I want us to build a badminton feeding machine: it stands on court, holds a stock of shuttles and fires them at a player on command from a phone. Our dealers sell to clubs and coaches who train alone or with one pupil, and who bring their kit by car. Plan on 2,000 a year. It has to cost us no more than about €420 to build, or the dealer margin is gone.

It should throw at up to 120 km/h, one shuttle every 1.5 s at the fastest, and aim itself 25 degrees to each side and from 15 down to 30 up. Launch height is set by hand over 800 mm and must get to 2 m or more. It holds at least 100 feather shuttles (cork 26 mm, skirt 65, length 85, about 5 g); people will heap in more, so allow for 0.9 kg. A coach must be able to load it from the floor, so at the lowest setting the top stays under 2.3 m. Ready to play it weighs 22 kg at most and stands inside a 1.7 m circle. It packs without tools, no piece longer than 1.8 m. Sports halls only, 5 to 35 °C.

It runs on our 24 V, 60 W adapter or battery, both with a two-pin GX16 plug. We do assembly and testing here. Around us we have the usual suppliers: plastics and rubber moulders, foundries, extruders, machine shops, sheet metal and welding, thermoforming, tube bending, 3D printing, coating and electronics assembly.

**Design reasoning**

120 km/h is 33 m/s. The shuttle is light and its feathers are fragile, so only the cork should be driven. A swinging arm would have to reach that speed and stop again every 1.5 s. Two spinning wheels that pinch the cork run steadily, so I take them. A 128 mm wheel needs 5,000 rpm for 33 m/s. The cheap motor that suits is a 24 V brushed one, 6,500 rpm unloaded and about 5,900 at its rated 0.05 N m. That gives a rim speed of 142 km/h. A 100 mm wheel would need 6,400 rpm, which this motor doesn't reach under load. Brushless motors would, but the cost limit speaks against them.

The wheels stand 148 mm apart, which leaves a 20 mm gap for a 26 mm cork. Hubs are die-cast aluminium, with rim and bore turned in one chucking so that they run true. The nitrile tread is moulded on and wraps the rim on both sides, so it can't creep off.

**Getting one shuttle out of a nest of feathers**

Nested shuttles add about 30 mm each. A hundred in one stack would be 3 m tall. Four tubes of 25 need 805 mm, and with the lowest cork at 1.52 m the top comes to 2.33 m, over the loading limit. Six tubes of 17 would fit. I take eight, which hold more at about the same height, since people heap in more, and accept 311 mm across. Each tube holds 16 under the lid, 128 in all, and the top is at 2.08 m at the lowest setting. Floor and lid are the same ABS moulding, so one mould serves both.

A gate that lets the lowest shuttle fall won't do, since feathers cling. I grip the cork and pull. Soft TPU fingers narrow each tube to 48 mm and hold the 65 mm skirt. I estimate that they yield at 7 N, still to be tested; a heaped tube weighs only 1.1 N. Two geared acetal jaws close on the cork under a 20 N spring. Its 17 mm lever against a 50 mm reach gives 6.7 N a jaw, 15.5 N over four vee-set silicone pads, and at a friction of 0.8 a hold of 12 N.

A crank of 22 mm throw moves the jaws 44 mm on a miniature rail, through a link. The same link opens them: it leans as the crank turns, and a roller on its horn pushes the left jaw's tail. That saves a second actuator. Opening takes at most 46 N at the roller. This acts 25 mm above the link's upper pin, and the link turns about a third as fast as the crank, so the crank needs 0.35 N m, and a little more to lift the slide. The gearmotor is rated 0.5 N m. At 50 rpm it makes a shot every 1.2 s.

The carousel runs on a 37 mm gearmotor through 20 and 43 teeth, which gives 1.35 N m. Magazine and shuttles are 3.7 kg at about 115 mm, or 0.05 kg m². Bringing them to 75 degrees a second in 0.1 s takes 0.65 N m. One tube's step lasts 0.6 s, plus starting and stopping.

**Aiming without tipping the tubes**

Tilting the whole head would lean the magazine and upset the feed. So only the wheels and their motors tilt, and a fixed acetal funnel leads the cork to them, easing from 70 to 32 degrees of slope. Pan turns the whole head, electronics included, so no cable runs through that joint; only the supply lead swings with the head.

Pan has 32 degrees each way. About 13 kg at a radius of 150 mm is 0.3 kg m²; reaching 60 degrees a second in 0.25 s takes 1.2 N m. A frame 57 stepper through 21 and 105 teeth gives 2 N m. The large gear is moulded acetal and stands still while the pinion walks round it. The head rides on two 6005 bearings, 40 mm apart between centres.

Tilt runs from -18 to +35 degrees. The launcher, about 2.5 kg at 51 mm from the axis, asks 1.3 N m. A small stepper with a steel worm on a bronze sector, 40 to 1, is good for 2.9. At a lead angle of 4.8 degrees the worm holds with the power off, which saves a brake, as long as its friction stays above 0.08; under the wheels' vibration that is to be tested. A 608 bearing in its own block takes the thrust.

**A tall load on a folding stand**

The lift carries 150 N. A clamped telescopic tube would leave the coach holding that weight at head height, so I use a rack and pinion. Twelve teeth of module 1.25 raise the head 47 mm a turn and ask 1.1 N m. Disc springs press a lining on the crank with 900 N; at a friction of 0.25 and a mean radius of 10 mm it holds 2.25 N m, and the bush that takes the springs' thrust adds some 0.6. Winding up therefore takes about 4 N m, or 33 N on the 120 mm crank. A star knob locks the column.

The inner column is an aluminium extrusion with a groove for the rack. It slides in a slit acetal sleeve 190 mm long, and at full height it still fills the whole sleeve. The outer column is steel tube, 38.1 by 1.2 mm.

It stands on four legs. With three, the tipping line would lie at 0.5 of the castors' radius, and fully raised the machine would tip at only about 10 degrees. With four it lies at 0.71, for about 14 degrees. Every castor has a brake.

The legs are aluminium tube, 28.6 by 2 mm, with aluminium lugs and shoes welded on. In steel, 1.2 mm thick, the four would weigh 1.5 kg more and bring the machine to 21.4 kg. With all 200 N on one castor, 327 mm outside the brace's pin, the bending is 65 N m and the stress 63 MPa; beside a weld the alloy still yields only at some 115 MPa. Loosening a thumb screw lets the brace collar slide up, and the legs hang down for transport. With the head on, the folded bundle would be almost 2 m long. So the head drops on a keyed stud with a thumb screw, has its own handle and stands on four rubber feet. The stand alone folds to 1.6 m.

At full height the switch on the head is 2.1 m up, too high to hit in a hurry. So a latching stop button sits in the supply lead, strapped to the column at 0.8 m. The adapter plugs into its box, and a coiled lead goes on to the head. Once the button is released, the board waits for the phone.

**Making and assembling it**

At 2,000 a year moulds pay for covers, large gears, jaws and magazine plates, and die-casting for leg hub, crank box and crank. The frame changes too easily to deserve press tools: base, deck and cheeks are laser-cut, bent steel and the feed plate is flat, while side plates and launcher cradle are aluminium to save mass. The round bearing blocks and the axles are turned. Motors, bearings, rail, castors and switches are bought.

Launcher, feed and carousel are built as separate units. The launcher is screwed to the base, the other two to the side plates that stand on it. The board goes behind them. Eleven keyed plugs serve six motors and five sensors; leads pass the sheets in grommets, and the wheel leads cross the tilt axis in a loop. Shell, neck, side covers and handle close the head. For service the magazine lifts off and two screws free each side cover's lower edge, with the handle pivot above.

**Where it stands against the brief**

- Speed: the rim reaches 142 km/h; slip at the cork is to be tested.
- Rate: met from one tube at a steady wheel speed, 1.2 s. The shot after a tube change misses it, as feed and carousel run in turn: 1.2 + 0.6 = 1.8 s at least, to be tested. Will the buyer accept one such shot in 16?
- Aim: met in travel, 32 degrees each way and -18 to +35; the cork's entry at high tilt is open.
- Height: met, 800 mm by hand, and 2.17 m at full lift even with the wheels tilted fully down.
- Capacity: met, 128. The drive is sized for 0.9 kg, but heaped shuttles stand out of the lid.
- Loading height: met, 2.08 m at the lid. Heaped to 0.9 kg, 23 in a tube reach some 2.27 m, so the 30 mm a shuttle must be measured.
- Mass: open. It is some 19.9 kg with 96 shuttles. Shuttles heaped to 0.9 kg add 0.4 kg, which leaves 1.7 kg for the hood; the whole is to be weighed.
- Floor circle: met, 1.5 m.
- Packing: met, 1.6 m, no tools.
- Phone: the board is to carry a Bluetooth controller; its range on court is to be tested.
- Supply: 24 V and the plug are met, 60 W isn't shown. The board is to cap the total at 2.5 A, exactly 60 W, so the cap, and the mean with it, must drop by the measuring error. Uncapped, the peaks would be 6.3 A, or 151 W. The wheels draw up to 4.2 A of that and the other drives 2.1 A, so holding the wheels back is enough. I estimate a mean of 60 W, so the cap leaves nothing to spare, and it slows the wheels' changes of speed. How well they keep their speed under it is to be tested.
- Hall temperature: the wheel drivers run hot at 35 °C; their cooling has to be worked out and tested. At 5 °C the TPU fingers stiffen, so their pull must be measured there too.
- Cost: not costed; it must be priced against the €420 before release. Brushed motors, moulded gears, the hand crank and the shared magazine plate serve it.

The weak spots are my own trades. Fully raised, I estimate that it tips at about 14 degrees, even on four legs; 200 N x 0.47 m / 2.2 m, or 43 N at the head, pushes it over. Longer legs, for which the circle leaves 100 mm, or ballast low down must be worked out. A large change of wheel speed takes some 2.6 s, longer under the 2.5 A cap, and the controller waits for it, so that shot is late too and needs the buyer's answer. At high tilt the fixed funnel delivers the cork at an angle to the wheels, 62 degrees at 30 up. If tests show that they don't take it cleanly, the funnel's end must tilt with them. The guards leave the wheels bare where they face each other, which is a miss. A fixed hood must enclose the wheels' gap from funnel to exit; how it clears the tilting wheels and how far a hand still reaches in have to be worked out. After a stop the wheels take up to 5 s to stand, so the hood must need a tool to open. The adapter's plug also fits the head itself, which would leave the stop button out. So the head's socket and the coiled lead's plug must change to GX16 with three pins, which the adapter's two-pin plug can't enter.

Not yet in the model that follows:

- Holds up release: hood, tipping, cork entry, power cap, cooling of the wheel drivers, costing, three-pin socket at the head with the lead's plug to suit, and the buyer's answer on the late shots.
- Bought with the stop button: its coiled lead to the head.

design.py (build123d, millimetres) builds the pieces and their assembly, and ends with product, the parts list, where each made piece names the folder of its shop programs. Its other words: bodies: what moves as one, the first standing still; joins: how the copies of a body hold; joints: a tree, each at 0 in the pose drawn; stops: copies that meet at the end of a range; loops: pins that close a linkage; couples: gears, screws, belts and cables; followers: pushed along until they touch; springs: their two ends; cables: drawn only; order: each copy with the way it comes from, and how far; show: about six seconds of the product at work; yearly: how many are made in a year; spec: the ratings, loads, sizes and flows of such a product; drives: what moves each axis; tools: tool points with their payload. Part 1 of 5:

FILE: design.py
"""Badminton shuttlecock launcher: crank-up stand on four legs, panning head, tilting two-wheel launcher, gripper feed, eight-tube carousel."""

import functools
import math

from build123d import *


def sin(angle):
    return math.sin(math.radians(angle))


def cos(angle):
    return math.cos(math.radians(angle))


def tan(angle):
    return math.tan(math.radians(angle))


# Stock and standard sizes
THIN, SHEET, PLATE = 1.52, 1.9, 3.04  # sheet gauges
PITCH = {3: 0.5, 4: 0.7, 5: 0.8, 6: 1, 8: 1.25}  # ISO coarse threads
CLEAR = {3: 3.4, 4: 4.5, 5: 5.5, 6: 6.6}  # clearance holes
CLINCH = {3: (4.2, 6.3, 1.5), 4: (5.4, 7.9, 2), 5: (6.4, 8.7, 2)}  # self-clinching nuts: hole, body, its height
B6005, B6901, B608 = (25, 47, 12, 32), (12, 24, 6, 15.8), (8, 22, 7, 12.5)  # bearings: bore, outside, width, inner ring
LEAD_IN = 0.8  # chamfer at the mouth of a bored casting
SEAT_PRESS = 0.012  # a bearing seat is so much under its ring

# Legs; z from the floor
LEGS = (0, 90, 180, 270)
LEG_D, LEG_WALL, LEG_L, LEG_TAIL, LEG_SLOPE, LEG_PLUG = 28.575, 2, 855, 12, 35.6, 3
LEG_PIVOT_R, LEG_PIVOT_Z, PIVOT_HOLE = 43, 571, 6.2
LUG_AT, LUG_DROP, LUG_R = 423, 23, 8  # the brace's pin, along and under the leg
BRACE_W, COLLAR_PIN_R = 15, 32
BRACE_Z = LEG_PIVOT_Z - LUG_AT * sin(LEG_SLOPE) - LUG_DROP * cos(LEG_SLOPE)
BRACE_END_R = LEG_PIVOT_R + LUG_AT * cos(LEG_SLOPE) - LUG_DROP * sin(LEG_SLOPE)
LUG_Y = PLATE / 2 + 0.1  # the lugs stand beside the brace
COLLAR_D, COLLAR_H, COLLAR_LUG, COLLAR_BOSS_R, COLLAR_SCREW_AT, FOLD = 45, 16, 4, 27, 45, 181
SHOE_R, SHOE_H, SHOE_TOP, SHOE_W = 653, 28, 39, 28.8  # inner end, height, length of the top, width inside
CASTOR_R, CASTOR_H, CASTOR_D, CASTOR_W, CASTOR_TRAIL, CASTOR_STEM = 681, 60, 38, 19, 19, 15
CASTOR_BOSS = (25, 28.575, 7.938)  # a tapped block between the shoe's sides
HUB_Z, HUB_H, HUB_D, HUB_WALL, HUB_REACH, HUB_ROUND, HUB_SCREW_Z, HUB_PAD_R = 544, 60, 46, 3.5, 58, 20, 40, 31
HUB_SEAT = 38.6  # the hub's bore slides down the powder-coated column
HUB_DOG = (4, 1.5, 6.5)  # the set screws that pin the hub to the column: point, its length, thread's length
HUB_GAP, HUB_ARCH = LEG_D / 2 + 1, 46  # half the width of a leg's socket at its mouth, and its height, which clears the folding leg's tail

# Column and lift
COLUMN_D, COLUMN_WALL, COLUMN_TOP, COLUMN_SEAT = 38.1, 1.2, 1067, 38.3
COLUMN_FOOT = BRACE_Z - COLLAR_H / 2 - PLATE
BUTTON_Z, BUTTON_SCREW_Y, BUTTON_EAR = 800, 27, 1.5 - COLUMN_D / 2  # the stop button's box lies behind the column; its strap's ears end short of it, to clamp
SLEEVE_D, SLEEVE_BORE, SLEEVE_L, SLEEVE_SLIT = 35.4, 33.2, 190, 4
MAST_D, MAST_WALL, MAST_FOOT, MAST_TOP = 33, 2, 297, 1425
LIFT = (-225, 575)  # wheels from 1.4 to 2.2 m
CRANK_Z, LIFT_M, LIFT_TEETH, LIFT_SHIFT, LIFT_FACE = 992, 1.25, 12, 0.4, 7.4  # gearing
RACK_W, RACK_TOP, RACK_OVER, RACK_END = 7.938, 15.9, 3, 26  # bar, crest from the axis, spare teeth, plain ends
RACK_PITCH = math.pi * LIFT_M
RACK_BACKLASH = 0.2  # with the pinion's 0.1 it takes up all the column's play in sleeve, tube and box
RACK_GAPS = range(round(-LIFT[1] / RACK_PITCH) - RACK_OVER, round(-LIFT[0] / RACK_PITCH) + RACK_OVER + 1)
RACK_SPAN = RACK_GAPS[0] * RACK_PITCH - RACK_END, RACK_GAPS[-1] * RACK_PITCH + RACK_END
RACK_SCREWS = RACK_SPAN[0] + 6, RACK_SPAN[0] + 17, RACK_SPAN[1] - 17, RACK_SPAN[1] - 6
CRANK_X = RACK_TOP - LIFT_M + LIFT_M * (LIFT_TEETH / 2 + LIFT_SHIFT)
KEY_M, KEYWAY_W, KEYWAY_R, KEYWAY_FLOOR, GROOVE_FLOOR, WINDOW_D = 8, 8.2, 12, 7.5, 4, 22
BOX_D, BOX_LOW, BOX_X, BOX_W, BOX_RIBS, BOX_RIB = 46, -28, 42, 22, (17, 36, 55, 75), 3  # z from the crank's axis
BOX_HIGH = COLUMN_TOP - CRANK_Z
BARREL_D, BARREL_NEAR, BARREL_FAR, BARREL_SEAT, BARREL_SEAT_L = 36, 27, 25, 26, 10
KEY_Z, KEY_SEAT, KNOB_SEAT, PINCH_Z = 59, 28.5, 27, -19
BUSH, BOSS_BUSH = (10, 16, 10, 22, 3), (10, 12, 10, 18, 1)  # flanged bushes: bore, outside, length, flange, its thickness; the one by the brake runs dry
BOSS_SCREWS, BOSS_SCREW_Z, BOSS_DOG, THRUST_D, THRUST_Z = (0, 50), 22.5, (2.5, 2, 6), 18, 18  # two dog points pin the boss in the barrel
BOSS_END, FRICTION_D, FRICTION_T, SHAFT_D, SHAFT_AF = 47, 28, 2, 12.5, 8
CRANK_FACE = BOSS_END + FRICTION_T
CRANK_R, CRANK_DEEP, CRANK_HUB, CRANK_TIP = 120, 25, 29, 20
CRANK_FLOOR, CRANK_EYE, CRANK_EYE_D = 4, 10, 16
DISCS, DISC_T, DISC_FREE, DISC_FITTED = 5, 0.9, 1.25, 1.02  # in series; the lock nut is set 330 degrees past snug, for 900 N
GRIP_L, GRIP_D, GRIP_NECK, GRIP_PIN = 86, 19, 14, 20

# Head; z from the top of its base plate
HEAD_Z = 1500
SOCKET_D, SOCKET_FOOT, SOCKET_TOP, SOCKET_SCREWS = 39, -135, -24, (-120, -90)
STUD_D, STUD_Z, STUD_L, STUD_KEY, STUD_KEY_R, LOCK_Z, LOCK_AT = 16, -46, 68, 4, 14, -36, 45  # the head drops on a keyed stud, and a thumb screw locks it
FEET, FOOT_POST_L, FOOT_D, FOOT_H, FOOT_SEAT = [(x, s * 77) for x in (58, -150) for s in (1, -1)], 25, 25, 20, 5.6
WALL, EDGE_R, CROWN_R = 3, 10, 50
SKIRT_Z, SILL_Z, ROOF_Z, SILL_STEP = -45, -23, 228, (-135, -83)
REAR_X, REAR_LEAN, SHOULDER_Z, REAR_SLOPE = -207, 1.8, 113, 27
SHOULDER_X = REAR_X + (SHOULDER_Z - SKIRT_Z) * tan(REAR_LEAN)
FRONT = ((21, ROOF_Z), (77, 84), (93, SILL_Z))  # the front's outline, x and z
FRONT_LEAN = math.degrees(math.atan((FRONT[2][0] - FRONT[1][0]) / (FRONT[1][1] - SILL_Z)))
HALF_W, SIDE_LEAN, REAR_HALF_W, SEAM = 110, 2, 80, 11  # the seam lies so far inside the side
FLARE, FLARE_H = 4.5, 28
FLANK = ((-260, -9), (-178, -9), (-22, 102), (-22, 163), (-260, 252))  # the sunk part of each side
FLANK_DEEP, FLANK_BEVEL = 4.5, 14
BROW_Z, BROW_H, BROW_END = 213, 3, -125  # a step round the top of the rear slope, which meets the flanks' upper rims
MOUTH, MOUTH_X = 47, -129  # half the width of the opening in front and roof, and its rear end
GILL_X, GILL_Z, GILL_PITCH, GILL_H, GILL_L = -172, 57, 10.5, 4.5, (42, 42, 42, 32, 20)
VENT_Y, VENT_PITCH, VENT_W, VENT_Z, VENT_H, VENTS = 18, 9.5, 4.5, 182, 26, 5
COVER_SCREWS, COVER_SCREW_Z, COVER_SEAT, COVER_PAD = (-153, 20), -16, 108, 104.5
PANEL_Z, PANEL_W, PANEL_H, PANEL_SCREWS, PANEL_PITCH = 45, 52, 96, (42, 86), 30
ROOF_SCREWS = [(-36, 54), (-36, -54)]
SILL_SCREW_Y, SILL_SCREW_UP = 74, 7.5  # a screw holds the foot of each front wall on the base
HANDLE_Z, HANDLE_DROP, HANDLE_L, HANDLE_BAR, HANDLE_H, HANDLE_SWING = 203, 15.4, 222, 23, 21, 200
HANDLE_Y, HANDLE_ARM, HANDLE_CORNER, HANDLE_WALL, HANDLE_PIN = 103, 10.5, 32, 2.5, 16
NECK_W, NECK_R, NECK_TOP, NECK_WALL, NECK_LEAN, NECK_MOUTH = 128, 26, 290.5, 2.5, 1.5, 42

# Chassis
BASE_X, BASE_SKIRT_X, BASE_SKIRT_Y = (-202, 86), (-166, 70), 96  # the shell is screwed to both its ends
AIR_X, AIR_W, AIR_PITCH, AIR_SLOTS = (-190, -146), 6, 14, 9  # air comes in under the board
BASE_TAB_X, BASE_TAB_SLOPE, BASE_TAB_Z = -168, 20, (-12, 6)  # a tab dips, and rises behind the rear wall to the lower panel screws
BASE_TAB_W = 4 * AIR_PITCH - AIR_W  # two of the air slots free it
DECK_Z, DECK_X, DECK_Y, DECK_EAR_X, DECK_SLOT = 222, (-136, -28), 91.5, -62, 28
SIDE_Y, SIDE_X, SIDE_FLANGE, SIDE_SCREW_Y, SIDE_SCREWS_X = 50, -132, 20, 63, (-116, -62)
SIDE_H = DECK_Z - SHEET
SIDE_FRONT_Z, SIDE_REAR_Z = (20, SIDE_H / 2, SIDE_H - 20), (30, SIDE_H / 2, SIDE_H - 30)
BOARD_W, BOARD_H, BOARD_T, BOARD_POST_D, BOARD_POST_L = 150, 120, 1.6, 4.2, 12
BOARD_GAP = BOARD_POST_L - SHEET
PLUGS = {"tilt sensor": 3, "left wheel": 5, "tilt motor": 4, "index sensor": 3, "carousel motor": 2, "pan motor": 4, "feed motor": 2,
         "shuttle sensor": 3, "feed sensor": 3, "right wheel": 5, "pan sensor": 3}  # poles of the JST XH sockets along the board's top edge
PLUG_PITCH, PLUG_SPARE, POWER_PLUG, LAMP_PLUG = 2.5, 4, (-44, -34), (-44, -12)
BOARD_Z = (SIDE_REAR_Z[0] + SIDE_REAR_Z[1]) / 2
SENSOR_PITCH, SENSOR_EAR, SENSOR_H = 20, 3, 11  # optical switches
GROMMET, THIN_GROMMET, WIDE_GROMMET = (12, 8, 16, 3), (12, 8, 16, 2), (20, 15, 25, 3)  # hole, bore, flange, groove
BASE_GROMMET, FEED_GROMMET, LAUNCHER_GROMMETS = (-38, -48), (-40, 192), [(s * 36, 74) for s in (1, -1)]
WHEEL_LEAD, TIE_AT, TIE_REACH, TIE_HIGH, TIE_EYE = 4.5, (82, 76), 11.3, 6, 1.8  # a cable tie on each cheek holds a wheel motor's lead
TRAY_X, TRAY_Y, TRAY_H, TRAY_T, TRAY_POSTS, TRAY_POST_L = (-84, 59), 62, 18, 0.91, ((30, 53), (30, -53), (-70, 40), (-70, -40)), 20

# Pan drive
PAN, PAN_STOP, PAN_PINION, PAN_GEAR, PAN_GEAR_Z, PAN_FACE = 32, 35, 21, 105, -17, 8  # module 1
PAN_MOTOR_X = -(PAN_PINION + PAN_GEAR) / 2
PAN_BLOCK_D, PAN_BLOCK_H, PAN_BLOCK_SCREW_R, PAN_BEARING_Z = 63, 50, 27.5, -2.5
PAN_SEAT_D, PAN_SEAT_AF, PAN_VANE_R, PAN_STOP_AT, PAN_HUB_R, PAN_SCREW_Z = 28, 26.5, 38, 110, 16.5, -20.5
PINION_HUB = 5.5
NEMA23 = (56.4, 56, 47.14, 38.1, 1.6, 6.35, 21, 5.85)  # side, length, holes, pilot, its height, shaft, its length, over its flat
NEMA17 = (42.3, 40, 31, 22, 2, 5, 24, 4.5)

# Launcher; x along the shot and z up from the tilt axis
TILT, TILT_RANGE, TILT_X, TILT_Z = 10, (-18, 35), 130, 82  # the axis lies so that the nip swings along the funnel
NIP_X, NIP_Z, WHEEL_Y, WHEEL_D, WHEEL_H = 52, 36, 74, 128, 28
TREAD, TREAD_LIP, TREAD_SKIN, WHEEL_WALL, WHEEL_BOSS_D, WHEEL_BOSS_Z, WHEEL_SCREW_Z = 5, 2, 1.5, 2, 17, (-8, 22), 18
WING_Z, WING_R, WEB_Y, WEB_R, FLOOR_Z, FLOOR_X, CRADLE_BEND = 16, 78, 26.6, 15, -15, (NIP_X + 14, NIP_X + 40), 4
CROSS_X, CROSS_W, CROSS_FOOT, CROSS_EAR, CROSS_EAR_Y, CROSS_SCREWS = FLOOR_X[1] + 0.5, 153, -10, 23, 42, [(NIP_X + 56, s * 58) for s in (1, -1)]
GUARD_R, GUARD_H, GUARD_WALL, GUARD_OPEN, GUARD_SCREW_R, GUARD_SCREWS = 69, 49, 2.5, -10, 73.5, (10, 90, 170)
GUARD_LID = -38  # the lids stand 72 apart, for skirts of 58 to 68
MOTOR_D, MOTOR_L, MOTOR_PILOT, MOTOR_SCREW_R, MOTOR_SHAFT, MOTOR_SHOULDER = 60, 100, 25, 21, 8, 10
MOTOR_STEP, MOTOR_SHAFT_L = NIP_Z + WHEEL_BOSS_Z[0] - WING_Z, NIP_Z + WHEEL_BOSS_Z[1] - 0.5 - WING_Z
WORM_M, SECTOR_TEETH, WORM_D, WORM_L, WORM_HUB = 1.5, 40, 18, 24, 12
SECTOR_T, SECTOR_HUB, SECTOR_SPAN = 7.94, 12, 13  # thickness, hub radius, teeth
WORM_LEAD, WORM_HELIX = math.pi * WORM_M, math.degrees(math.atan(WORM_M / WORM_D))
WORM_Z = TILT_Z - (WORM_M * SECTOR_TEETH + WORM_D) / 2
TILT_MOTOR_X, TILT_BLOCK, TILT_BLOCK_T, TILT_BLOCK_SCREW = TILT_X - 40.5, 44.45, 12.7, 8
END_BLOCK_X, END_BLOCK_Z, KEEPER_Z, DOWEL_L, DOWEL_DEEP = TILT_X + 21, (-22.5, 14.5), -16, 8, 5  # the worm's outer bearing; z from its axis
CHEEK_Y, CHEEK_FOOT_X, CHEEK_FOOT, CHEEK_SCREWS_X, CHEEK_SCREW_Y, CHEEK_TOP = TILT_BLOCK / 2, (38, 74), 23, (45, 66), 37, 148
AXLE_D, AXLE_HEAD, AXLE_HEAD_T, AXLE_SCREW = 8, 23, 3, 8
TILT_FLAG_R, TILT_SENSOR_AT, TILT_HOME = 22, -120, -15
TILT_STOP_R, TILT_STOP_AT, TILT_STOP_D, TILT_OVER = 24, -61, 7, 3  # a screw's head stops the cradle's left web so many degrees beyond the travel
TILT_BUSH = (8, 10, 5.5, 15, 1)
FUNNEL_START, FUNNEL_SLOPES, FUNNEL_R, FUNNEL_TOP, FUNNEL_TIP = (31.2, 209.3), (70, 32), 120, 207, 158.5  # the floor: an arc from the first slope to the second, then straight
FUNNEL = ((-25, 35, 40), (0, 35, 40), (20, 35, 40), (40, 35, 40), (60, 34, 40), (80, 31, 38), (100, 23, 33), (120, 15.5, 27), (140, 12, 21), (156, 10.5, 19), (175, 9, 18))  # way along the floor, half width, radius
FUNNEL_WALL, FUNNEL_LIP, FUNNEL_POST = 2.5, 1.2, (58, 10)

# Feed
FEED_X, FEED_Z, THROW, LINK_L, FEED_ANGLE = -43, 156, 22, 66, 80  # it stands so many degrees past its lowest point
FEED_FLAG_R, FEED_HOME, FEED_PLATE_Z, FEED_TONGUE = 22, 55, (59, 214, 287), 16
GEARMOTOR_OFF, GEARMOTOR_SCREW_R, GEARMOTOR_SHAFT = 7, 15.5, (6, 21, 5.5)  # shaft, its length, over its flat
RAIL_Z, RAIL_L, RAIL_HOLES, RAIL_H, BLOCK_UP, BLOCK_HOLES = 182, 90, (7.5, 32.5, 57.5, 82.5), 13, 3, (20, 15)
CARRIAGE_X, CARRIAGE_Y, WRIST_L, BAR_W, BAR_T = FEED_X + RAIL_H, 24, 8, 15.875, 9.525
LINK_X, LINK_BUSH, LINK_SHIM, PIVOT_L = CARRIAGE_X + WRIST_L, (5, 7, 5, 11, 1), 0.5, 6
ROLLER, ROLLER_AT, ROLLER_POST_L, HORN_W = (3, 10, 4, 5.2), (27.4, 21.5), 4, 8.5  # a 623 bearing on the link's horn, from the wrist pin
JAW_X, JAW_Y, JAW_UP, JAW_T, JAW_TEETH, JAW_POST_L, JAW_HUB, JAW_BORE = -6, 16, 12.5, 3, 32, 25, 12, 7.17  # module 1; above the wrist pin
JAW_TAIL, JAW_SHUT, JAW_TAB = 17, 1.2, (10.5, 14.5, 1.3, 3.7)  # without a cork the jaws shut so many degrees further, on a tab behind the tail's line
PIN_D, JAW_PIN_D, JAW_PIN_L, JAW_PEG, PEG_L, PEG_DEEP = 3, 4, 20, (17, 17), 20, 10.5
PAD_D, PAD_L, PAD_PIN_L, PAD_VEE = 8, 11, 16, 30  # four silicone pads centre the cork, and hold it against a pull of 12 N
SPRING_WIRE, SPRING_D, SPRING_COILS, SPRING_FREE = 1.4, 11.4, 25, 57  # 20 N shut, 39 N open, and then 830 MPa in its hooks
EYE_Z = 282  # the shuttle sensor
CRANK_PIN = THROW * sin(FEED_ANGLE), FEED_Z - THROW * cos(FEED_ANGLE)
LINK_LEAN = math.degrees(math.asin(CRANK_PIN[0] / LINK_L))
WRIST_Z = CRANK_PIN[1] + LINK_L * cos(LINK_LEAN)


def tail_angle(lean):
    """How far the left jaw's tail points outward when the link leans so far."""
    roller_y = ROLLER_AT[0] * cos(lean) - ROLLER_AT[1] * sin(lean)
    return math.degrees(math.asin((roller_y - (ROLLER[1] + JAW_PIN_D) / 2 - JAW_Y) / JAW_TAIL))


JAW_SWING, JAW_OPEN = tail_angle(0), tail_angle(0) - tail_angle(LINK_LEAN)
PEG_X = JAW_X + JAW_PEG[0] * cos(JAW_OPEN) - JAW_PEG[1] * sin(JAW_OPEN)
PEG_Y = JAW_Y + JAW_PEG[0] * sin(JAW_OPEN) + JAW_PEG[1] * cos(JAW_OPEN)
SPRING_L = 2 * PEG_Y + JAW_PIN_D  # inside its hooks

# Carousel and magazine
CAROUSEL_X, TUBES, TUBE_R, TUBE_D, TUBE_WALL = -70, 8, 114.5, 72, 1
MAGAZINE_Z, MAGAZINE_H, MAGAZINE_D, MAGAZINE_RIM, MAGAZINE_FLOOR, MAGAZINE_HUB = 302, 498, 311, 9, 2.5, 40
BACK_WALL, BACK_WRAP, ROD_D, ROD_R, SEAT_Z, THROAT, THROAT_Z = 1, 95, 7.938, 107, 4, 48, 3.5  # seat and throat
TABLE_D, TABLE_H, GUSSET_R, GUSSET_H, TUBE_PLAY, OUTLET_D, FINGERS = 120, 9, 45, 30, 0.6, 68, 12
CORE_D, CORE_WALL, CORE_Z, CORE_MOUTH, PIN_HIGH, PIN_NOSE = 15.875, 1.8, 26, 30, 80, 14  # a cone leads the spindle's nose into a tube that ties floor to lid
TABLE_HUB, TABLE_HUB_H, TABLE_PIN_Z, DOG_D, DOG_R, DOG_AT = 18, 20, 14.5, 6, 50, 22.5  # two dogs on the turntable drive the magazine
CORK_D, CORK_L, SKIRT_D, SHUTTLE_L, NEST, STACK = 26, 25, 65, 85, 30, 12
CORK_Z = MAGAZINE_Z + THROAT_Z - CORK_L - (THROAT - CORK_D) / (SKIRT_D - CORK_D) * (SHUTTLE_L - CORK_L)
CAROUSEL_PINION, CAROUSEL_GEAR, CAROUSEL_GEAR_Z, CAROUSEL_FACE = 20, 43, 205.5, 7  # module 1
CAROUSEL_MOTOR_X = CAROUSEL_X - (CAROUSEL_PINION + CAROUSEL_GEAR) / 2
DECK_GROMMETS = [(CAROUSEL_MOTOR_X, s * 34) for s in (1, -1)]  # for the motor's leads
SPINDLE_BLOCK_D, SPINDLE_BLOCK_TOP, SPINDLE_SCREW_R, SPINDLE_D, SPINDLE_AF = 38, NECK_TOP - NECK_WALL, 15.5, 12, 10.5
INDEX_Z, INDEX_R, SPINDLE_COLLAR, SPINDLE_BEARING_Z = 187, 20, 15.5, DECK_Z - 1.7


# ---------------------------------------------------------------- Features that many pieces share

UP, DOWN = (0, 0, 1), (0, 0, -1)
FORE, AFT = (1, 0, 0), (-1, 0, 0)
LEFT, RIGHT = (0, 1, 0), (0, -1, 0)
STANDING = Align.CENTER, Align.CENTER, Align.MIN
HANGING = Align.CENTER, Align.CENTER, Align.MAX


def polar(radius, angle):
    return radius * cos(angle), radius * sin(angle)


def facing(at, way, x_way=None):
    """The place at a point whose z axis points that way."""
    return Location(Plane(at, x_dir=x_way, z_dir=way))


def across(y):
    """The x-z plane at y; what is drawn on it grows toward -y."""
    return Plane.XZ.offset(-y)


def outline(points, radius=0):
    """A polygon with its corners rounded; a third number gives a corner its own radius."""
    with BuildSketch(mode=Mode.PRIVATE) as sketch:
        with BuildLine():
            Polyline([p[:2] for p in points], close=True)
        make_face()
        for point in points:
            if corner := point[2] if len(point) > 2 else radius:
                fillet(sketch.vertices().sort_by_distance((*point[:2], 0))[0], corner)
    face = sketch.face()
    return face if face.normal_at().Z > 0 else -face


def turned(points, radius=0):
    """The solid of a half section (radius, z) about z."""
    return Solid.revolve(Plane.XZ * outline(points, radius), 360, Axis.Z)


def slab(plane, face, height, draft=0):
    """A face on a plane, extruded along its normal (or against it); draft makes it narrower as it goes."""
    if not draft:
        return Solid.extrude(plane * face, plane.z_dir * height)
    far = face.outer_wire().offset_2d(-abs(height) * tan(draft), Kind.INTERSECTION)
    return Solid.make_loft([plane * face.outer_wire(), plane.offset(height) * far], ruled=True)


def peg(at, way, d, height, draft=0):
    plane = Plane(at, z_dir=way)
    return Solid.make_cone(d / 2, d / 2 - height * tan(draft), height, plane) if draft else Solid.make_cylinder(d / 2, height, plane)


def lead_in(at, way, d):
    return peg(at, way, d + 2 * LEAD_IN, LEAD_IN, 45)


def cut(*solids):
    add(list(solids), mode=Mode.SUBTRACT)


def hole(at, along, d, depth, blind=False, reamed=False, sink=0):
    return dict(at=tuple(at), along=along, d=d, depth=depth, blind=blind, reamed=reamed, sink=sink, tap=0)


def tapped(at, along, m, depth, blind=False):
    return dict(hole(at, along, m, depth, blind), tap=m)


def clinched(seats, m, t):
    """Holes for self-clinching nuts. A seat is a point on the sheet and the way that the nut's body stands from it."""
    return [hole(Vector(at) - Vector(out) * t, out, CLINCH[m][0], t) for at, out in seats]


def tap_drill(m):
    return round(m - PITCH[m] + 0.001, 1)


def drill(holes):
    """Cuts holes into the piece being built. Threads stand at their major diameter; a blind one has three pitches of pilot under it."""
    tools = []
    for h in holes:
        r, deep = h["d"] / 2, h["depth"]
        mouth = [(0, -0.5), (h["sink"] / 2 + 0.5, -0.5), (r, h["sink"] / 2 - r)] if h["sink"] else [(0, -0.5), (r, -0.5)]
        if h["blind"] and h["tap"]:
            pilot, floor = tap_drill(h["tap"]) / 2, deep + 3 * PITCH[h["tap"]]
            end = [(r, deep), (pilot, deep), (pilot, floor), (0, floor + pilot / tan(59))]
        elif h["blind"]:
            end = [(r, deep), (0, deep + r / tan(59))]
        else:
            end = [(r, deep + 0.5), (0, deep + 0.5)]
        tools.append(facing(h["at"], h["along"]) * turned(mouth + end))
    cut(*tools)


def knee(start, end, back, out, t, radius, root=2):
    """A right-angle bend in sheet. start to end is its outer corner, back and out are the ways of its legs; root is flat on the first."""
    start, end, back, out = Vector(start), Vector(end), Vector(back), Vector(out)
    reach = radius + t
    with BuildSketch(mode=Mode.PRIVATE) as section:
        with Locations((reach, reach)):
            Circle(reach)
            Circle(radius, mode=Mode.SUBTRACT)
        Rectangle(reach, reach, align=Align.MIN, mode=Mode.INTERSECT)
        with Locations((reach, 0)):
            Rectangle(root, t, align=Align.MIN)
    add(Solid.extrude(Plane(start, x_dir=back, z_dir=back.cross(out)) * section.face(), end - start))


def flange(start, end, back, out, t, radius, height):
    """A bend with a plain leg, height over all."""
    knee(start, end, back, out, t, radius)
    run = Vector(end) - Vector(start)
    plane = Plane(start, x_dir=run, z_dir=run.cross(Vector(out)))
    leg = outline([(0, radius + t), (run.length, radius + t), (run.length, height, 2), (0, height, 2)])
    add(Solid.extrude(plane * leg, Vector(back) * t))


def bent(points, width, t):
    """A strip of sheet, bent along this middle line in the x-z plane; its far end has round corners."""
    with BuildPart(mode=Mode.PRIVATE) as strip:
        with BuildSketch(Plane.XZ):
            with BuildLine():
                FilletPolyline(points, radius=1.5 * t)
            trace(line_width=t)
        extrude(amount=width / 2, both=True)
        end = strip.faces().sort_by_distance((points[-1][0], 0, points[-1][1]))[0]
        fillet(end.edges().filter_by(Axis.Y, reverse=True), 2)
    return strip.part


def d_shape(d, over_flat, flat_at=0):
    """The section of a shaft with one flat, which faces that angle."""
    with BuildSketch(mode=Mode.PRIVATE) as sketch:
        Circle(d / 2)
        with Locations(Location(polar(over_flat, flat_at), flat_at)):
            Rectangle(d, d, mode=Mode.SUBTRACT)
    return sketch.face()


def toothed(module, teeth, shift=0, backlash=0.1):
    """An involute wheel's outline, 20 degrees, with a tooth on +x."""
    pitch, step = module * teeth / 2, 360 / teeth
    base, tip, root = pitch * cos(20), pitch + module * (1 + shift), pitch - module * (1.25 - shift)
    thick = module * (math.pi / 2 + 2 * shift * tan(20)) - backlash

    def half(r):
        roll = math.acos(min(base / r, 1))
        return math.degrees(thick / (2 * pitch) + tan(20) - math.radians(20) - math.tan(roll) + roll)

    edges = []
    for k in range(teeth):
        for side in (-1, 1):
            flank = [polar(r, k * step + side * half(r)) for r in (root, (max(root, base) + tip) / 2, tip)]
            if root < base - 0.05:
                edges.append(Edge.make_line(flank[0], polar(base, k * step + side * half(base))))
                flank[0] = polar(base, k * step + side * half(base))
            edges.append(Edge.make_three_point_arc(*flank))
        edges.append(Edge.make_line(polar(tip, k * step - half(tip)), polar(tip, k * step + half(tip))))
        edges.append(Edge.make_line(polar(root, k * step + half(root)), polar(root, (k + 1) * step - half(root))))
    face = Face(Wire(edges))
    return face if face.normal_at().Z > 0 else -face


def oblong(x0, x1, y0, y1, radius=0):
    return outline([(x0, y0), (x1, y0), (x1, y1), (x0, y1)], radius)


def square(pitch):
    return [(s * pitch / 2, t * pitch / 2) for s in (1, -1) for t in (1, -1)]


def sensor_holes(place, t):
    """Two threads for an optical switch that stands at this place on a sheet."""
    plane = Plane(place)
    return [tapped(plane.from_local_coords((s * SENSOR_PITCH / 2, 0, 0)), tuple(-plane.z_dir), 3, t) for s in (1, -1)]


def mirrored(shape):
    return shape.mirror(Plane.XZ)


# ---------------------------------------------------------------- Legs

LEG_PLACE = Location((LEG_PIVOT_R, 0, LEG_PIVOT_Z), (0, LEG_SLOPE, 0))
LEG_HOLES = [hole((0, -LEG_D / 2, 0), LEFT, PIVOT_HOLE, LEG_D)]


def make_leg():
    with BuildPart() as leg:
        with BuildSketch(Plane.YZ.offset(-LEG_TAIL)):
            Circle(LEG_D / 2)
            Circle(LEG_D / 2 - LEG_WALL, mode=Mode.SUBTRACT)
        extrude(amount=LEG_TAIL + LEG_L - LEG_PLUG)
        drill(LEG_HOLES)
    return leg.part


def make_leg_lug():
    high = LUG_DROP - math.sqrt((LEG_D / 2) ** 2 - LUG_Y**2)
    with BuildPart() as lug:
        with BuildSketch():
            add(outline([(-LUG_R, 0), (LUG_R, 0), (2 * LUG_R, high), (-LUG_R, high)]))
            Circle(LUG_R)
            Circle(PIVOT_HOLE / 2, mode=Mode.SUBTRACT)
        extrude(amount=PLATE)
    return lug.part


def make_shoe():
    """The block under a leg's end; its sides are welded along the tube."""
    half, reach = SHOE_W / 2 + SHEET, 2 * SHEET
    tip = LEG_PIVOT_R + (LEG_L - LEG_PLUG) * cos(LEG_SLOPE) - SHOE_R, LEG_PIVOT_Z - (LEG_L - LEG_PLUG) * sin(LEG_SLOPE) - CASTOR_H
    high = SHOE_H - reach
    side = outline([(0, 0, 1), (tip[0] - tip[1] * tan(LEG_SLOPE), 0, 1), (*tip, 1), (tip[0] - (high - 1 - tip[1]) / tan(LEG_SLOPE), high - 1),
                    (SHOE_TOP, high - 1), (SHOE_TOP, high), (reach + 1, high), (reach + 1, high - 1), (0, high - 1)])
    with BuildPart() as shoe:
        with BuildSketch(Plane.XY.offset(SHOE_H - SHEET)):
            add(outline([(reach + 1, 1 + reach - half), (SHOE_TOP, 1 + reach - half), (SHOE_TOP, half - reach - 1), (reach + 1, half - reach - 1)]))
        extrude(amount=SHEET)
        for s in (1, -1):
            knee((reach + 1, s * half, SHOE_H), (SHOE_TOP, s * half, SHOE_H), (0, -s, 0), DOWN, SHEET, SHEET)
            add(slab(across(s * half), side, s * SHEET))
        flange((0, 1 + reach - half, SHOE_H), (0, half - reach - 1, SHOE_H), FORE, DOWN, SHEET, SHEET, SHOE_H)
    return shoe.part


CASTOR_BOSS_HOLES = [tapped((0, 0, 0), UP, 8, CASTOR_BOSS[2])]


def make_castor_boss():
    """Welded to both sides of the shoe, which take the castor's moment in their own planes."""
    with BuildPart() as boss:
        Box(*CASTOR_BOSS, align=STANDING)
        drill(CASTOR_BOSS_HOLES)
    return boss.part


def make_brace():
    length = BRACE_END_R - COLLAR_PIN_R
    with BuildPart() as brace:
        with BuildSketch():
            with Locations((length / 2, 0)):
                SlotCenterToCenter(length, BRACE_W)
            with Locations((0, 0), (length, 0)):
                Circle(PIVOT_HOLE / 2, mode=Mode.SUBTRACT)
        extrude(amount=PLATE)
    return brace.part


COLLAR_HOLES = [
    *(hole(Vector(COLLAR_PIN_R, LUG_Y + COLLAR_LUG, 0).rotate(Axis.Z, a), polar(-1, a + 90) + (0,), PIVOT_HOLE, COLLAR_LUG) for a in LEGS),
    tapped((*polar(COLLAR_BOSS_R, COLLAR_SCREW_AT), 0), polar(-1, COLLAR_SCREW_AT) + (0,), 5, COLLAR_BOSS_R - COLUMN_D / 2 + 1)]


def make_brace_collar(machined=True):
    half, bore = COLLAR_H / 2, COLUMN_D / 2 + 0.3
    with BuildPart() as lug:
        with BuildSketch(across(LUG_Y + COLLAR_LUG)):
            add(outline([(COLUMN_D / 2, -half), (COLLAR_PIN_R, -half), (COLLAR_PIN_R, half), (COLUMN_D / 2, half)]))
            with Locations((COLLAR_PIN_R, 0)):
                Circle(LUG_R)
        extrude(amount=COLLAR_LUG)
        wedge = outline([(LUG_Y, 0), (LUG_Y + 0.2, -half), (LUG_Y + COLLAR_LUG - 0.2, -half), (LUG_Y + COLLAR_LUG, 0), (LUG_Y + COLLAR_LUG - 0.2, half), (LUG_Y + 0.2, half)])
        add(slab(Plane.YZ, wedge, 50), mode=Mode.INTERSECT)
    with BuildPart() as collar:
        add(turned([(0, -half), (COLLAR_D / 2 - 0.25, -half), (COLLAR_D / 2, 0), (COLLAR_D / 2 - 0.25, half), (0, half)]))
        with PolarLocations(0, len(LEGS)):
            add(lug.part)
        add(peg((0, 0, 0), polar(1, COLLAR_SCREW_AT) + (0,), 11, COLLAR_BOSS_R))
        cut(turned([(0, -half), (bore + 0.25, -half), (bore, 0), (bore + 0.25, half), (0, half)]))
        if machined:
            drill(COLLAR_HOLES)
    return collar.part


HUB_PIN_Z = LEG_PIVOT_Z - HUB_Z
HUB_CHEEK = HUB_GAP + HUB_WALL + 0.3 - HUB_PIN_Z * tan(0.8)  # a socket's outer face at its pin
HUB_HOLES = [
    *(hole(Vector(LEG_PIVOT_R, HUB_CHEEK, HUB_PIN_Z).rotate(Axis.Z, a), polar(-1, a + 90) + (0,), PIVOT_HOLE, 2 * HUB_CHEEK) for a in LEGS),
    *(tapped((*polar(HUB_PAD_R, a + 45), HUB_SCREW_Z), polar(-1, a + 45) + (0,), 6, HUB_PAD_R - COLUMN_D / 2 + 1) for a in LEGS)]


def hub_socket(inset):
    """The hood over a leg's end, or the room so far inside it."""
    half, lean = HUB_GAP + (HUB_WALL + 0.3) * (not inset), HUB_H * tan(1.5)
    near = HUB_D / 2 - 0.5 if inset else 10  # the room ends in a flat wall, which leaves metal round the set screws
    with BuildPart() as socket:
        with BuildSketch(Plane.XZ):
            add(outline([(near, 0), (HUB_REACH - inset, 0), (HUB_REACH - inset - lean, HUB_H - inset, HUB_ROUND - inset), (near + HUB_H * tan(0.8), HUB_H - inset)]))
        extrude(amount=30, both=True)
        add(slab(Plane.YZ, outline([(-half, 0), (half, 0), (half - HUB_H * tan(0.8), HUB_H), (HUB_H * tan(0.8) - half, HUB_H)]), 70), mode=Mode.INTERSECT)
    return socket.part


def make_leg_hub(machined=True):

    top = HUB_GAP - HUB_ARCH * tan(0.8)
    mouth = slab(Plane.YZ.offset(HUB_REACH - 12), outline([(-HUB_GAP, 0), (HUB_GAP, 0), (top, HUB_ARCH, 12), (-top, HUB_ARCH, 12)]), 20)
    room = hub_socket(HUB_WALL).fuse(mouth)
    with BuildPart() as hub:
        with PolarLocations(0, len(LEGS)):
            add(hub_socket(0))
        for a in LEGS:  # a pad for each set screw
            add(Rot(0, 0, a + 45) * slab(Plane.XY, oblong(20, HUB_PAD_R + HUB_SCREW_Z * tan(0.8), -8, 8), HUB_SCREW_Z + 9, 0.8))
        with PolarLocations(0, len(LEGS)):
            add(room, mode=Mode.SUBTRACT)
        cut(peg((0, 0, 0), UP, HUB_SEAT, HUB_H) if machined else peg((0, 0, 0), UP, HUB_SEAT - 0.5, HUB_H, 0.6))
        if machined:
            cut(lead_in((0, 0, 0), UP, HUB_SEAT))
            drill(HUB_HOLES)
    return hub.part


# ---------------------------------------------------------------- Column and lift; z from the crank's axis

def lift_holes(radius, wall):
    """The pinion's window and the holes for the key screw and the lock knob, in a tube round the inner column."""
    return [hole((radius, 0, 0), AFT, WINDOW_D, radius - 6), hole((0, radius, KEY_Z), RIGHT, KEYWAY_W, wall + 1), hole((-radius, 0, KEY_Z), FORE, CLEAR[6], wall + 1)]


COLUMN_HOLES = [
    *lift_holes(COLUMN_D / 2, COLUMN_WALL),
    *(hole((*polar(COLUMN_D / 2, a + 45), HUB_Z + HUB_SCREW_Z - CRANK_Z), polar(-1, a + 45) + (0,), HUB_DOG[0] + 0.1, COLUMN_WALL + 1) for a in LEGS)]
SLEEVE_HOLES = lift_holes(SLEEVE_D / 2, (SLEEVE_D - SLEEVE_BORE) / 2)


def make_outer_column():
    with BuildPart() as column:
        with BuildSketch(Plane.XY.offset(COLUMN_FOOT - CRANK_Z)):
            Circle(COLUMN_D / 2)
            Circle(COLUMN_D / 2 - COLUMN_WALL, mode=Mode.SUBTRACT)
        extrude(amount=COLUMN_TOP - COLUMN_FOOT)
        drill(COLUMN_HOLES)
    return column.part


def make_stop_ring():
    with BuildPart() as ring:
        with BuildSketch():
            Circle(COLLAR_D / 2)
            Circle(COLUMN_D / 2 + 0.1, mode=Mode.SUBTRACT)
        extrude(amount=PLATE)
    return ring.part


def sleeve_section():
    """A slit ring: it gives to the inner column's size, and the outer column's weld seam lies in the slit."""
    with BuildSketch(mode=Mode.PRIVATE) as section:
        Circle(SLEEVE_D / 2)
        Circle(SLEEVE_BORE / 2, mode=Mode.SUBTRACT)
        Rectangle(SLEEVE_SLIT, SLEEVE_D, align=(Align.CENTER, Align.MAX), mode=Mode.SUBTRACT)
    return section.face()


def make_guide_sleeve():
    with BuildPart() as sleeve:
        with BuildSketch(Plane.XY.offset(BOX_HIGH - SLEEVE_L)):
            add(sleeve_section())
        extrude(amount=SLEEVE_L)
        drill(SLEEVE_HOLES)
    return sleeve.part


LIFT_STOPS = KEY_Z - LIFT[1] - KEY_M / 2 - 3.5, KEY_Z - LIFT[0] + KEY_M / 2 + 3.5  # two M4 heads that meet the key screw
MAST_HOLES = [
    *(tapped((RACK_TOP - RACK_W, 0, z), AFT, 3, GROOVE_FLOOR) for z in RACK_SCREWS),
    *(tapped((0, KEYWAY_R, z), RIGHT, 4, KEYWAY_FLOOR) for z in LIFT_STOPS),
    *(tapped((0, KEYWAY_R, HEAD_Z + z - CRANK_Z), RIGHT, 5, KEYWAY_FLOOR) for z in SOCKET_SCREWS)]


def mast_section():
    """A round extrusion with a groove for the rack, another for the key, and a thick land for the lock knob."""
    grooves = ((0, RACK_TOP - RACK_W, RACK_W + 0.2, GROOVE_FLOOR), (90, KEYWAY_R, KEYWAY_W, KEYWAY_FLOOR))
    with BuildSketch(mode=Mode.PRIVATE) as room:
        Circle(MAST_D / 2 - MAST_WALL)
        for angle, floor, width, thick in grooves:
            with Locations(Location(polar(floor - thick, angle), angle)):
                Rectangle(MAST_D, width + 2 * MAST_WALL, align=(Align.MIN, Align.CENTER), mode=Mode.SUBTRACT)
        add([oblong(KEYWAY_W / 2, MAST_D, RACK_W / 2 + 1, MAST_D), oblong(-MAST_D, GROOVE_FLOOR - MAST_D / 2, -MAST_D, MAST_D)], mode=Mode.SUBTRACT)
        fillet(room.vertices(), 1)
    with BuildSketch(mode=Mode.PRIVATE) as section:
        Circle(MAST_D / 2)
        add(room.face(), mode=Mode.SUBTRACT)
        for angle, floor, width, _ in grooves:
            with Locations(Location(polar(floor, angle), angle)):
                Rectangle(MAST_D, width, align=(Align.MIN, Align.CENTER), mode=Mode.SUBTRACT)
    return section.face()


def make_inner_column():
    with BuildPart() as mast:
        with BuildSketch(Plane.XY.offset(MAST_FOOT - CRANK_Z)):
            add(mast_section())
        extrude(amount=MAST_TOP - MAST_FOOT)
        drill(MAST_HOLES)
    return mast.part


RACK_HOLES = [hole((RACK_TOP, 0, z), AFT, CLEAR[3], RACK_W, sink=6.7) for z in RACK_SCREWS]


def make_rack():
    line, wide = RACK_TOP - LIFT_M, RACK_PITCH / 4 + RACK_BACKLASH / 2
    root, crest = wide - 1.25 * LIFT_M * tan(20), wide + LIFT_M * tan(20)
    teeth = [(x, k * RACK_PITCH + z) for k in RACK_GAPS for x, z in ((RACK_TOP, -crest), (line - 1.25 * LIFT_M, -root), (line - 1.25 * LIFT_M, root), (RACK_TOP, crest))]
    with BuildPart() as rack:
        with BuildSketch(Plane.XZ):
            add(outline([(RACK_TOP - RACK_W, RACK_SPAN[0]), (RACK_TOP, RACK_SPAN[0]), *teeth, (RACK_TOP, RACK_SPAN[1]), (RACK_TOP - RACK_W, RACK_SPAN[1])]))
        extrude(amount=RACK_W / 2, both=True)
        drill(RACK_HOLES)
    return rack.part


BOX_HOLES = [
    tapped((0, KEY_SEAT, KEY_Z), RIGHT, KEY_M, KEY_SEAT - COLUMN_D / 2 + 1),
    tapped((0, BARREL_FAR + 1, PINCH_Z), RIGHT, 6, BARREL_FAR + 2 - COLUMN_D / 2),
    tapped((-KNOB_SEAT, 0, KEY_Z), FORE, 6, KNOB_SEAT - COLUMN_D / 2 + 1),
    *(tapped((CRANK_X + BARREL_D / 2 * cos(a), -BOSS_SCREW_Z, -BARREL_D / 2 * sin(a)), (-cos(a), 0, sin(a)), 4, (BARREL_D - BARREL_SEAT) / 2 + 0.5) for a in BOSS_SCREWS)]


def make_crank_box(machined=True):
    collar = peg((0, 0, BOX_LOW), UP, BOX_D, BOX_HIGH - BOX_LOW)
    with BuildPart() as box:
        add(collar)
        for s in (1, -1):
            add(slab(Plane.XZ, outline([(2, BOX_RIBS[0] - BOX_RIB), (BOX_X, BOX_RIBS[0] - BOX_RIB, 3), (BOX_X, BOX_HIGH, 3), (2, BOX_HIGH)]), s * BOX_W, 1.5))
            add(slab(Plane.XZ, outline([(2, BOX_LOW), (BOX_X - 4, BOX_LOW, 1), (BOX_X - 4, BOX_LOW + BOX_RIB + 1, 1), (2, BOX_LOW + BOX_RIB + 1)]), s * BOX_W, 1.5))
            add(slab(Plane.XZ, outline([(2, BOX_LOW + 1), (BOX_X - 6, BOX_LOW + 1), (BOX_X - 6, BOX_RIBS[0]), (2, BOX_RIBS[0])]), s * BOX_RIB / 2, 1.5))
            add(slab(Plane.XZ, oblong(CRANK_X - 13.5, CRANK_X + 13.5, 0, BOX_RIBS[0] - 1), s * BOX_W, 1.5))
        for low, high in zip(BOX_RIBS, BOX_RIBS[1:]):  # pockets between the ribs
            pocket = outline([(10, low + 0.3), (BOX_X - BOX_RIB, low + 0.3), (BOX_X - BOX_RIB, high - BOX_RIB), (10, high - BOX_RIB)], 2.5)
            cut(*(slab(across(s * BOX_W), pocket, s * (BOX_W - BOX_RIB / 2), 2.5).cut(collar) for s in (1, -1)))
        add([peg((CRANK_X, 0, 0), RIGHT, BARREL_D + 1, BARREL_NEAR, 1.5), peg((CRANK_X, 0, 0), LEFT, BARREL_D + 1, BARREL_FAR - 8, 8)])
        add([peg((CRANK_X, 0, 0), LEFT, BUSH[1] + 11, BARREL_FAR, 1.5), peg((0, 0, KEY_Z), AFT, 14, KNOB_SEAT)])
        add([peg((0, 0, KEY_Z), LEFT, 17.5, KEY_SEAT, 1.5), peg((0, 0, PINCH_Z), LEFT, 14, BARREL_FAR + 1, 1.5)])
        add(slab(Plane.YZ.offset(-50), outline([(0, BOX_LOW), (40, BOX_LOW + 40 * tan(1.5)), (40, BOX_HIGH - 40 * tan(1.5)), (0, BOX_HIGH), (-40, BOX_HIGH - 40 * tan(1.5)), (-40, BOX_LOW + 40 * tan(1.5))]), 100), mode=Mode.INTERSECT)
        cut(peg((CRANK_X, -BARREL_NEAR, 0), LEFT, BARREL_SEAT - 0.6, BARREL_NEAR + 13, 1), peg((CRANK_X, BARREL_FAR, 0), RIGHT, BUSH[1] - 0.5, BARREL_FAR - 13, 1))
        if machined:
            cut(peg((0, 0, BOX_LOW), UP, COLUMN_SEAT, BOX_HIGH - BOX_LOW), peg((CRANK_X, -BARREL_NEAR, 0), LEFT, BARREL_SEAT, BARREL_SEAT_L), peg((CRANK_X, 0, 0), LEFT, BUSH[1], BARREL_FAR))
            cut(lead_in((0, 0, BOX_LOW), UP, COLUMN_SEAT), lead_in((CRANK_X, -BARREL_NEAR, 0), LEFT, BARREL_SEAT))
            drill(BOX_HOLES)
        else:
            cut(*crank_box_cores(), *(peg(h["at"], h["along"], tap_drill(h["tap"]) - 0.2, h["depth"], 2) for h in BOX_HOLES[:2]))
    return box.part


def crank_box_cores():
    """Two halves of the column's bore, and the lead of the knob's thread."""
    return [*(peg((0, 0, z), way, COLUMN_SEAT - 0.5, abs(z), 0.6) for z, way in ((BOX_LOW, UP), (BOX_HIGH, DOWN))), peg((-KNOB_SEAT, 0, KEY_Z), FORE, 4.8, 7, 3)]


# Boss and pinion shaft lie along their own z, which points from the column to the crank.
BOSS_START = BARREL_NEAR - BARREL_SEAT_L + 1
BOSS_FLOOR = BOSS_END - BOSS_BUSH[2] + BOSS_BUSH[4] - 1
BOSS_R, BOSS_BORE = BARREL_SEAT / 2 - 0.02, THRUST_D / 2 + 0.5
BOSS_OUTSIDE = [(BOSS_R - 0.5, BOSS_START), (BOSS_R, BOSS_START + 0.5), (BOSS_R, BARREL_NEAR), (17, BARREL_NEAR), (17, BOSS_END - 2), (15, BOSS_END)]
BOSS_INSIDE = [(BOSS_BORE, BOSS_START), (BOSS_BORE, BOSS_FLOOR), (BOSS_BUSH[1] / 2 + 0.4, BOSS_FLOOR), (BOSS_BUSH[1] / 2, BOSS_FLOOR + 0.4), (BOSS_BUSH[1] / 2, BOSS_END)]
BOSS_HOLES = [hole((*polar(-BOSS_R, -a), BOSS_SCREW_Z), polar(1, -a) + (0,), BOSS_DOG[0] + 0.1, BOSS_R - BOSS_BORE) for a in BOSS_SCREWS]


def make_crank_boss():
    """Its bare steel end is the fixed face of the brake."""
    with BuildPart() as boss:
        add(turned(BOSS_OUTSIDE + BOSS_INSIDE[::-1]))
        drill(BOSS_HOLES)
    return boss.part


PINION_R, THRUST_FACE = LIFT_M * (LIFT_TEETH / 2 + 1 + LIFT_SHIFT), BOSS_FLOOR - BOSS_BUSH[4]
JOURNAL_R, FLATS_END, SHAFT_END = BUSH[0] / 2 - 0.02, CRANK_FACE + CRANK_EYE - 1.3, CRANK_FACE + CRANK_DEEP + 2
FLATS_START = CRANK_FACE - FRICTION_T  # the crank can follow the lining as it wears

LIFT_SHAFT = [
    (JOURNAL_R - 0.5, -BARREL_FAR - 3), (JOURNAL_R, -BARREL_FAR - 2.5), (JOURNAL_R, -LIFT_FACE / 2), (PINION_R, -LIFT_FACE / 2), (PINION_R, LIFT_FACE / 2),
    (SHAFT_D / 2, LIFT_FACE / 2), (SHAFT_D / 2, THRUST_Z), (THRUST_D / 2, THRUST_Z), (THRUST_D / 2, THRUST_FACE), (JOURNAL_R, THRUST_FACE), (JOURNAL_R, FLATS_END),
    (4, FLATS_END), (4, SHAFT_END - 0.8), (3.2, SHAFT_END)]


def make_lift_pinion():
    with BuildPart() as pinion:
        add(turned([(0, LIFT_SHAFT[0][1]), *LIFT_SHAFT, (0, SHAFT_END)]))
        with BuildSketch(Plane.XY.offset(-LIFT_FACE / 2)):
            Circle(PINION_R + 1)
            add(toothed(LIFT_M, LIFT_TEETH, LIFT_SHIFT), mode=Mode.SUBTRACT)
        extrude(amount=LIFT_FACE, mode=Mode.SUBTRACT)
        with Locations(*((s * (SHAFT_AF / 2 + 2), 0, FLATS_START) for s in (1, -1))):
            Box(4, 12, FLATS_END - FLATS_START, align=STANDING, mode=Mode.SUBTRACT)
    return pinion.part


def make_friction_washer():
    """The brake's lining, bonded to the crank. At a friction of 0.25 the brake holds 2.9 N m against the head's 1.1, and has 0.7 mm to wear."""
    with BuildPart() as washer:
        with BuildSketch():
            Circle(FRICTION_D / 2)
            Circle(BUSH[0] / 2 + 0.2, mode=Mode.SUBTRACT)
        extrude(amount=FRICTION_T)
    return washer.part


def crank_eye():
    with BuildSketch(mode=Mode.PRIVATE) as eye:
        Circle(BUSH[0] / 2 + 0.05)
        Rectangle(SHAFT_AF + 0.1, 20, mode=Mode.INTERSECT)
    return eye.face()


CRANK_HOLES = [tapped((0, CRANK_R, CRANK_DEEP), DOWN, 6, 13, blind=True)]


def make_crank(machined=True):
    """A channel that is open toward the grip; its flat, bare back carries the friction washer."""
    def plan(inset):
        big, small = CRANK_HUB / 2 - inset, CRANK_TIP / 2 - inset
        lean = math.degrees(math.asin((big - small) / CRANK_R))
        tip = lambda angle: Vector(0, CRANK_R) + polar(small, angle)
        with BuildSketch(mode=Mode.PRIVATE) as sketch:
            with BuildLine():
                ThreePointArc(polar(big, 180 - lean), (0, -big), polar(big, lean))
                Line(polar(big, lean), tip(lean))
                ThreePointArc(tip(lean), tip(90), tip(180 - lean))
                Line(tip(180 - lean), polar(big, 180 - lean))
            make_face()
        return sketch.face()

    top = Plane.XY.offset(CRANK_DEEP)
    with BuildPart() as crank:
        add(slab(top, plan(0), -CRANK_DEEP, 1.2))
        cut(slab(top, outline([(-10, 16), (10, 16), (7, CRANK_R - 8), (-7, CRANK_R - 8)], 2), WALL - CRANK_DEEP, 2))
        cut(peg((0, 0, CRANK_DEEP), DOWN, CRANK_HUB - 6, CRANK_DEEP - CRANK_FLOOR, 2))
        add(peg((0, 0, CRANK_EYE), DOWN, CRANK_EYE_D, CRANK_EYE - CRANK_FLOOR, -2))
        fillet(crank.edges().filter_by(lambda e: abs(e.center().Z - WALL) < 0.01 or abs(e.center().Z - CRANK_FLOOR) < 0.01), 1)
        cut(peg((0, CRANK_R, 0), UP, 13, 5.5, 3), peg((0, CRANK_R, CRANK_DEEP), DOWN, 4.6, 14, 1.5))
        if machined:
            cut(slab(Plane.XY, crank_eye(), CRANK_EYE))
            drill(CRANK_HOLES)
        else:
            cut(peg((0, 0, CRANK_EYE), DOWN, SHAFT_AF - 0.1, CRANK_EYE, 1.3))
    return crank.part


def make_button_strap():
    """It pulls the stop button's box against the column."""
    r, side, wide = COLUMN_D / 2, COLUMN_D / 2 + 0.1, BUTTON_SCREW_Y + 6
    outside = [(BUTTON_EAR, wide), (BUTTON_EAR + THIN, wide), (BUTTON_EAR + THIN, side + THIN, THIN), (r + THIN, side + THIN, r + THIN)]
    inside = [(BUTTON_EAR, side, 2 * THIN), (r, side, r)]
    with BuildPart() as strap:
        add(slab(Plane.XY.offset(-8), outline(outside + [(p[0], -p[1], *p[2:]) for p in outside[::-1] + inside] + inside[::-1]), 16))
        drill([hole((BUTTON_EAR + THIN, s * BUTTON_SCREW_Y, 0), AFT, CLEAR[4], THIN) for s in (1, -1)])
    return strap.part


def make_grip():
    with BuildPart() as grip:
        add(turned([(4.1, 0), (GRIP_NECK / 2, 0), (GRIP_D / 2 - 0.6, GRIP_PIN + 2, 20), (GRIP_D / 2, GRIP_L), (GRIP_D / 2 - 1.5, GRIP_L), (6.8, GRIP_PIN - 0.3), (4.3, GRIP_PIN - 0.3)]))
    return grip.part


# ---------------------------------------------------------------- Covers; the head's frame

def side_y(z):
    return HALF_W - (z - SKIRT_Z) * tan(SIDE_LEAN)


def side_plane(s, inset=0):
    """The plane of the left (1) or right (-1) side, facing out."""
    return Plane((0, s * HALF_W, SKIRT_Z), x_dir=(-s, 0, 0), z_dir=(0, s * cos(SIDE_LEAN), sin(SIDE_LEAN))).offset(-inset)


def rear_x(z):
    return REAR_X + (z - SKIRT_Z) * tan(REAR_LEAN) if z < SHOULDER_Z else SHOULDER_X + (z - SHOULDER_Z) * tan(REAR_SLOPE)


def front_x(z):
    return FRONT[2][0] - (z - SILL_Z) * tan(FRONT_LEAN)


@functools.cache
def hull(inset):
    """The housing's rounded, facetted outside, or the room so far inside it. It runs on below the skirt."""
    low = SKIRT_Z - 30
    (x1, z1), (x2, z2) = FRONT[1:]
    with BuildPart() as core:
        with BuildSketch(Plane.XZ):
            add(outline([(rear_x(low), low), (x2 + (x2 - x1) * (z2 - low) / (z1 - z2), low), (x1, z1), (*FRONT[0], CROWN_R), (rear_x(ROOF_Z), ROOF_Z), (SHOULDER_X, SHOULDER_Z)]))
            offset(amount=-EDGE_R, kind=Kind.INTERSECTION)
        extrude(amount=HALF_W + 10, both=True)
        for s in (1, -1):
            split(bisect_by=side_plane(s, EDGE_R), keep=Keep.BOTTOM)
            for lean in (REAR_LEAN, REAR_SLOPE):  # the rear corners are cut at 45 degrees
                split(bisect_by=Plane((SHOULDER_X, s * REAR_HALF_W, SHOULDER_Z), z_dir=(-1, s, tan(lean) + tan(SIDE_LEAN))).offset(-EDGE_R), keep=Keep.BOTTOM)
        offset(amount=EDGE_R - inset, kind=Kind.ARC)
    return core.solid()


def flare(inset):
    """The skirt that stands out at the foot of the rear wall."""
    top = SKIRT_Z + FLARE_H
    lean = (FLARE + FLARE_H * tan(REAR_LEAN)) / FLARE_H
    with BuildPart() as skirt:
        with Locations((REAR_X, 0, SKIRT_Z + 10)):
            Box(50, 2 * REAR_HALF_W + 30, 60)
        split(bisect_by=Plane((rear_x(top), 0, top), z_dir=(-1, 0, lean)).offset(-inset), keep=Keep.BOTTOM)
        for s in (1, -1):
            split(bisect_by=Plane((rear_x(top), s * (REAR_HALF_W - 6), top), z_dir=(-1, s * 1.2, 0.35)).offset(-inset), keep=Keep.BOTTOM)
    return skirt.solid()


def sunk(points, inset):
    """What is taken from the right side to sink the field inside these points, with a sloping rim."""
    plane, slope = side_plane(-1), math.degrees(math.atan(FLANK_DEEP / FLANK_BEVEL))
    corners = [plane.from_local_coords((x, z - SKIRT_Z, 0)) for x, z in points]
    with BuildPart() as recess:
        with Locations(plane.offset(-FLANK_DEEP - inset)):
            Box(700, 700, 30, align=STANDING)
        for a, b in zip(corners, corners[1:] + corners[:1]):
            inward = plane.z_dir.cross(b - a).normalized()
            split(bisect_by=Plane(a, z_dir=inward * sin(slope) + plane.z_dir * cos(slope)).offset(-inset), keep=Keep.TOP)
    return recess.solid()


def trim_skirt():
    """The lower edge: deep at the rear, stepping up to the sill."""
    below = outline([(-260, SKIRT_Z), (SILL_STEP[0], SKIRT_Z), (SILL_STEP[1], SILL_Z), (130, SILL_Z), (130, -120), (-260, -120)])
    cut(slab(across(150), below, 300))


def brow():
    """What the step takes from the rear slope."""
    top = section(hull(0), Plane.XY.offset(BROW_Z + BROW_H), mode=Mode.PRIVATE).face()
    band = slab(Plane.XY.offset(BROW_Z), oblong(REAR_X, BROW_END, -HALF_W, HALF_W), BROW_H)
    return band - Solid.extrude(top, (0, 0, -BROW_H))


@functools.cache
def shell_body(inset):
    with BuildPart() as body:
        add([hull(inset), flare(inset)])
        if not inset:
            cut(brow())
        for s in (1, -1):
            split(bisect_by=side_plane(s, SEAM + 0.1), keep=Keep.BOTTOM)
        split(bisect_by=Plane.XY.offset(SKIRT_Z), keep=Keep.TOP)
    return body.solid()


PANEL_PLACE = facing((rear_x(PANEL_Z), 0, PANEL_Z), (-cos(REAR_LEAN), 0, sin(REAR_LEAN)), RIGHT)
PANEL_HOLES = [(s * PANEL_SCREWS[0] / 2, t * PANEL_SCREWS[1] / 2) for t in (1, -1) for s in (1, -1)]  # the upper two have nuts, the lower two go into the base
SILL = Plane((front_x(SILL_Z), 0, SILL_Z), x_dir=LEFT, z_dir=(cos(FRONT_LEAN), 0, sin(FRONT_LEAN)))  # the front wall's face, from its lower edge
SILL_SCREWS = [(s * SILL_SCREW_Y, SILL_SCREW_UP) for s in (1, -1)]
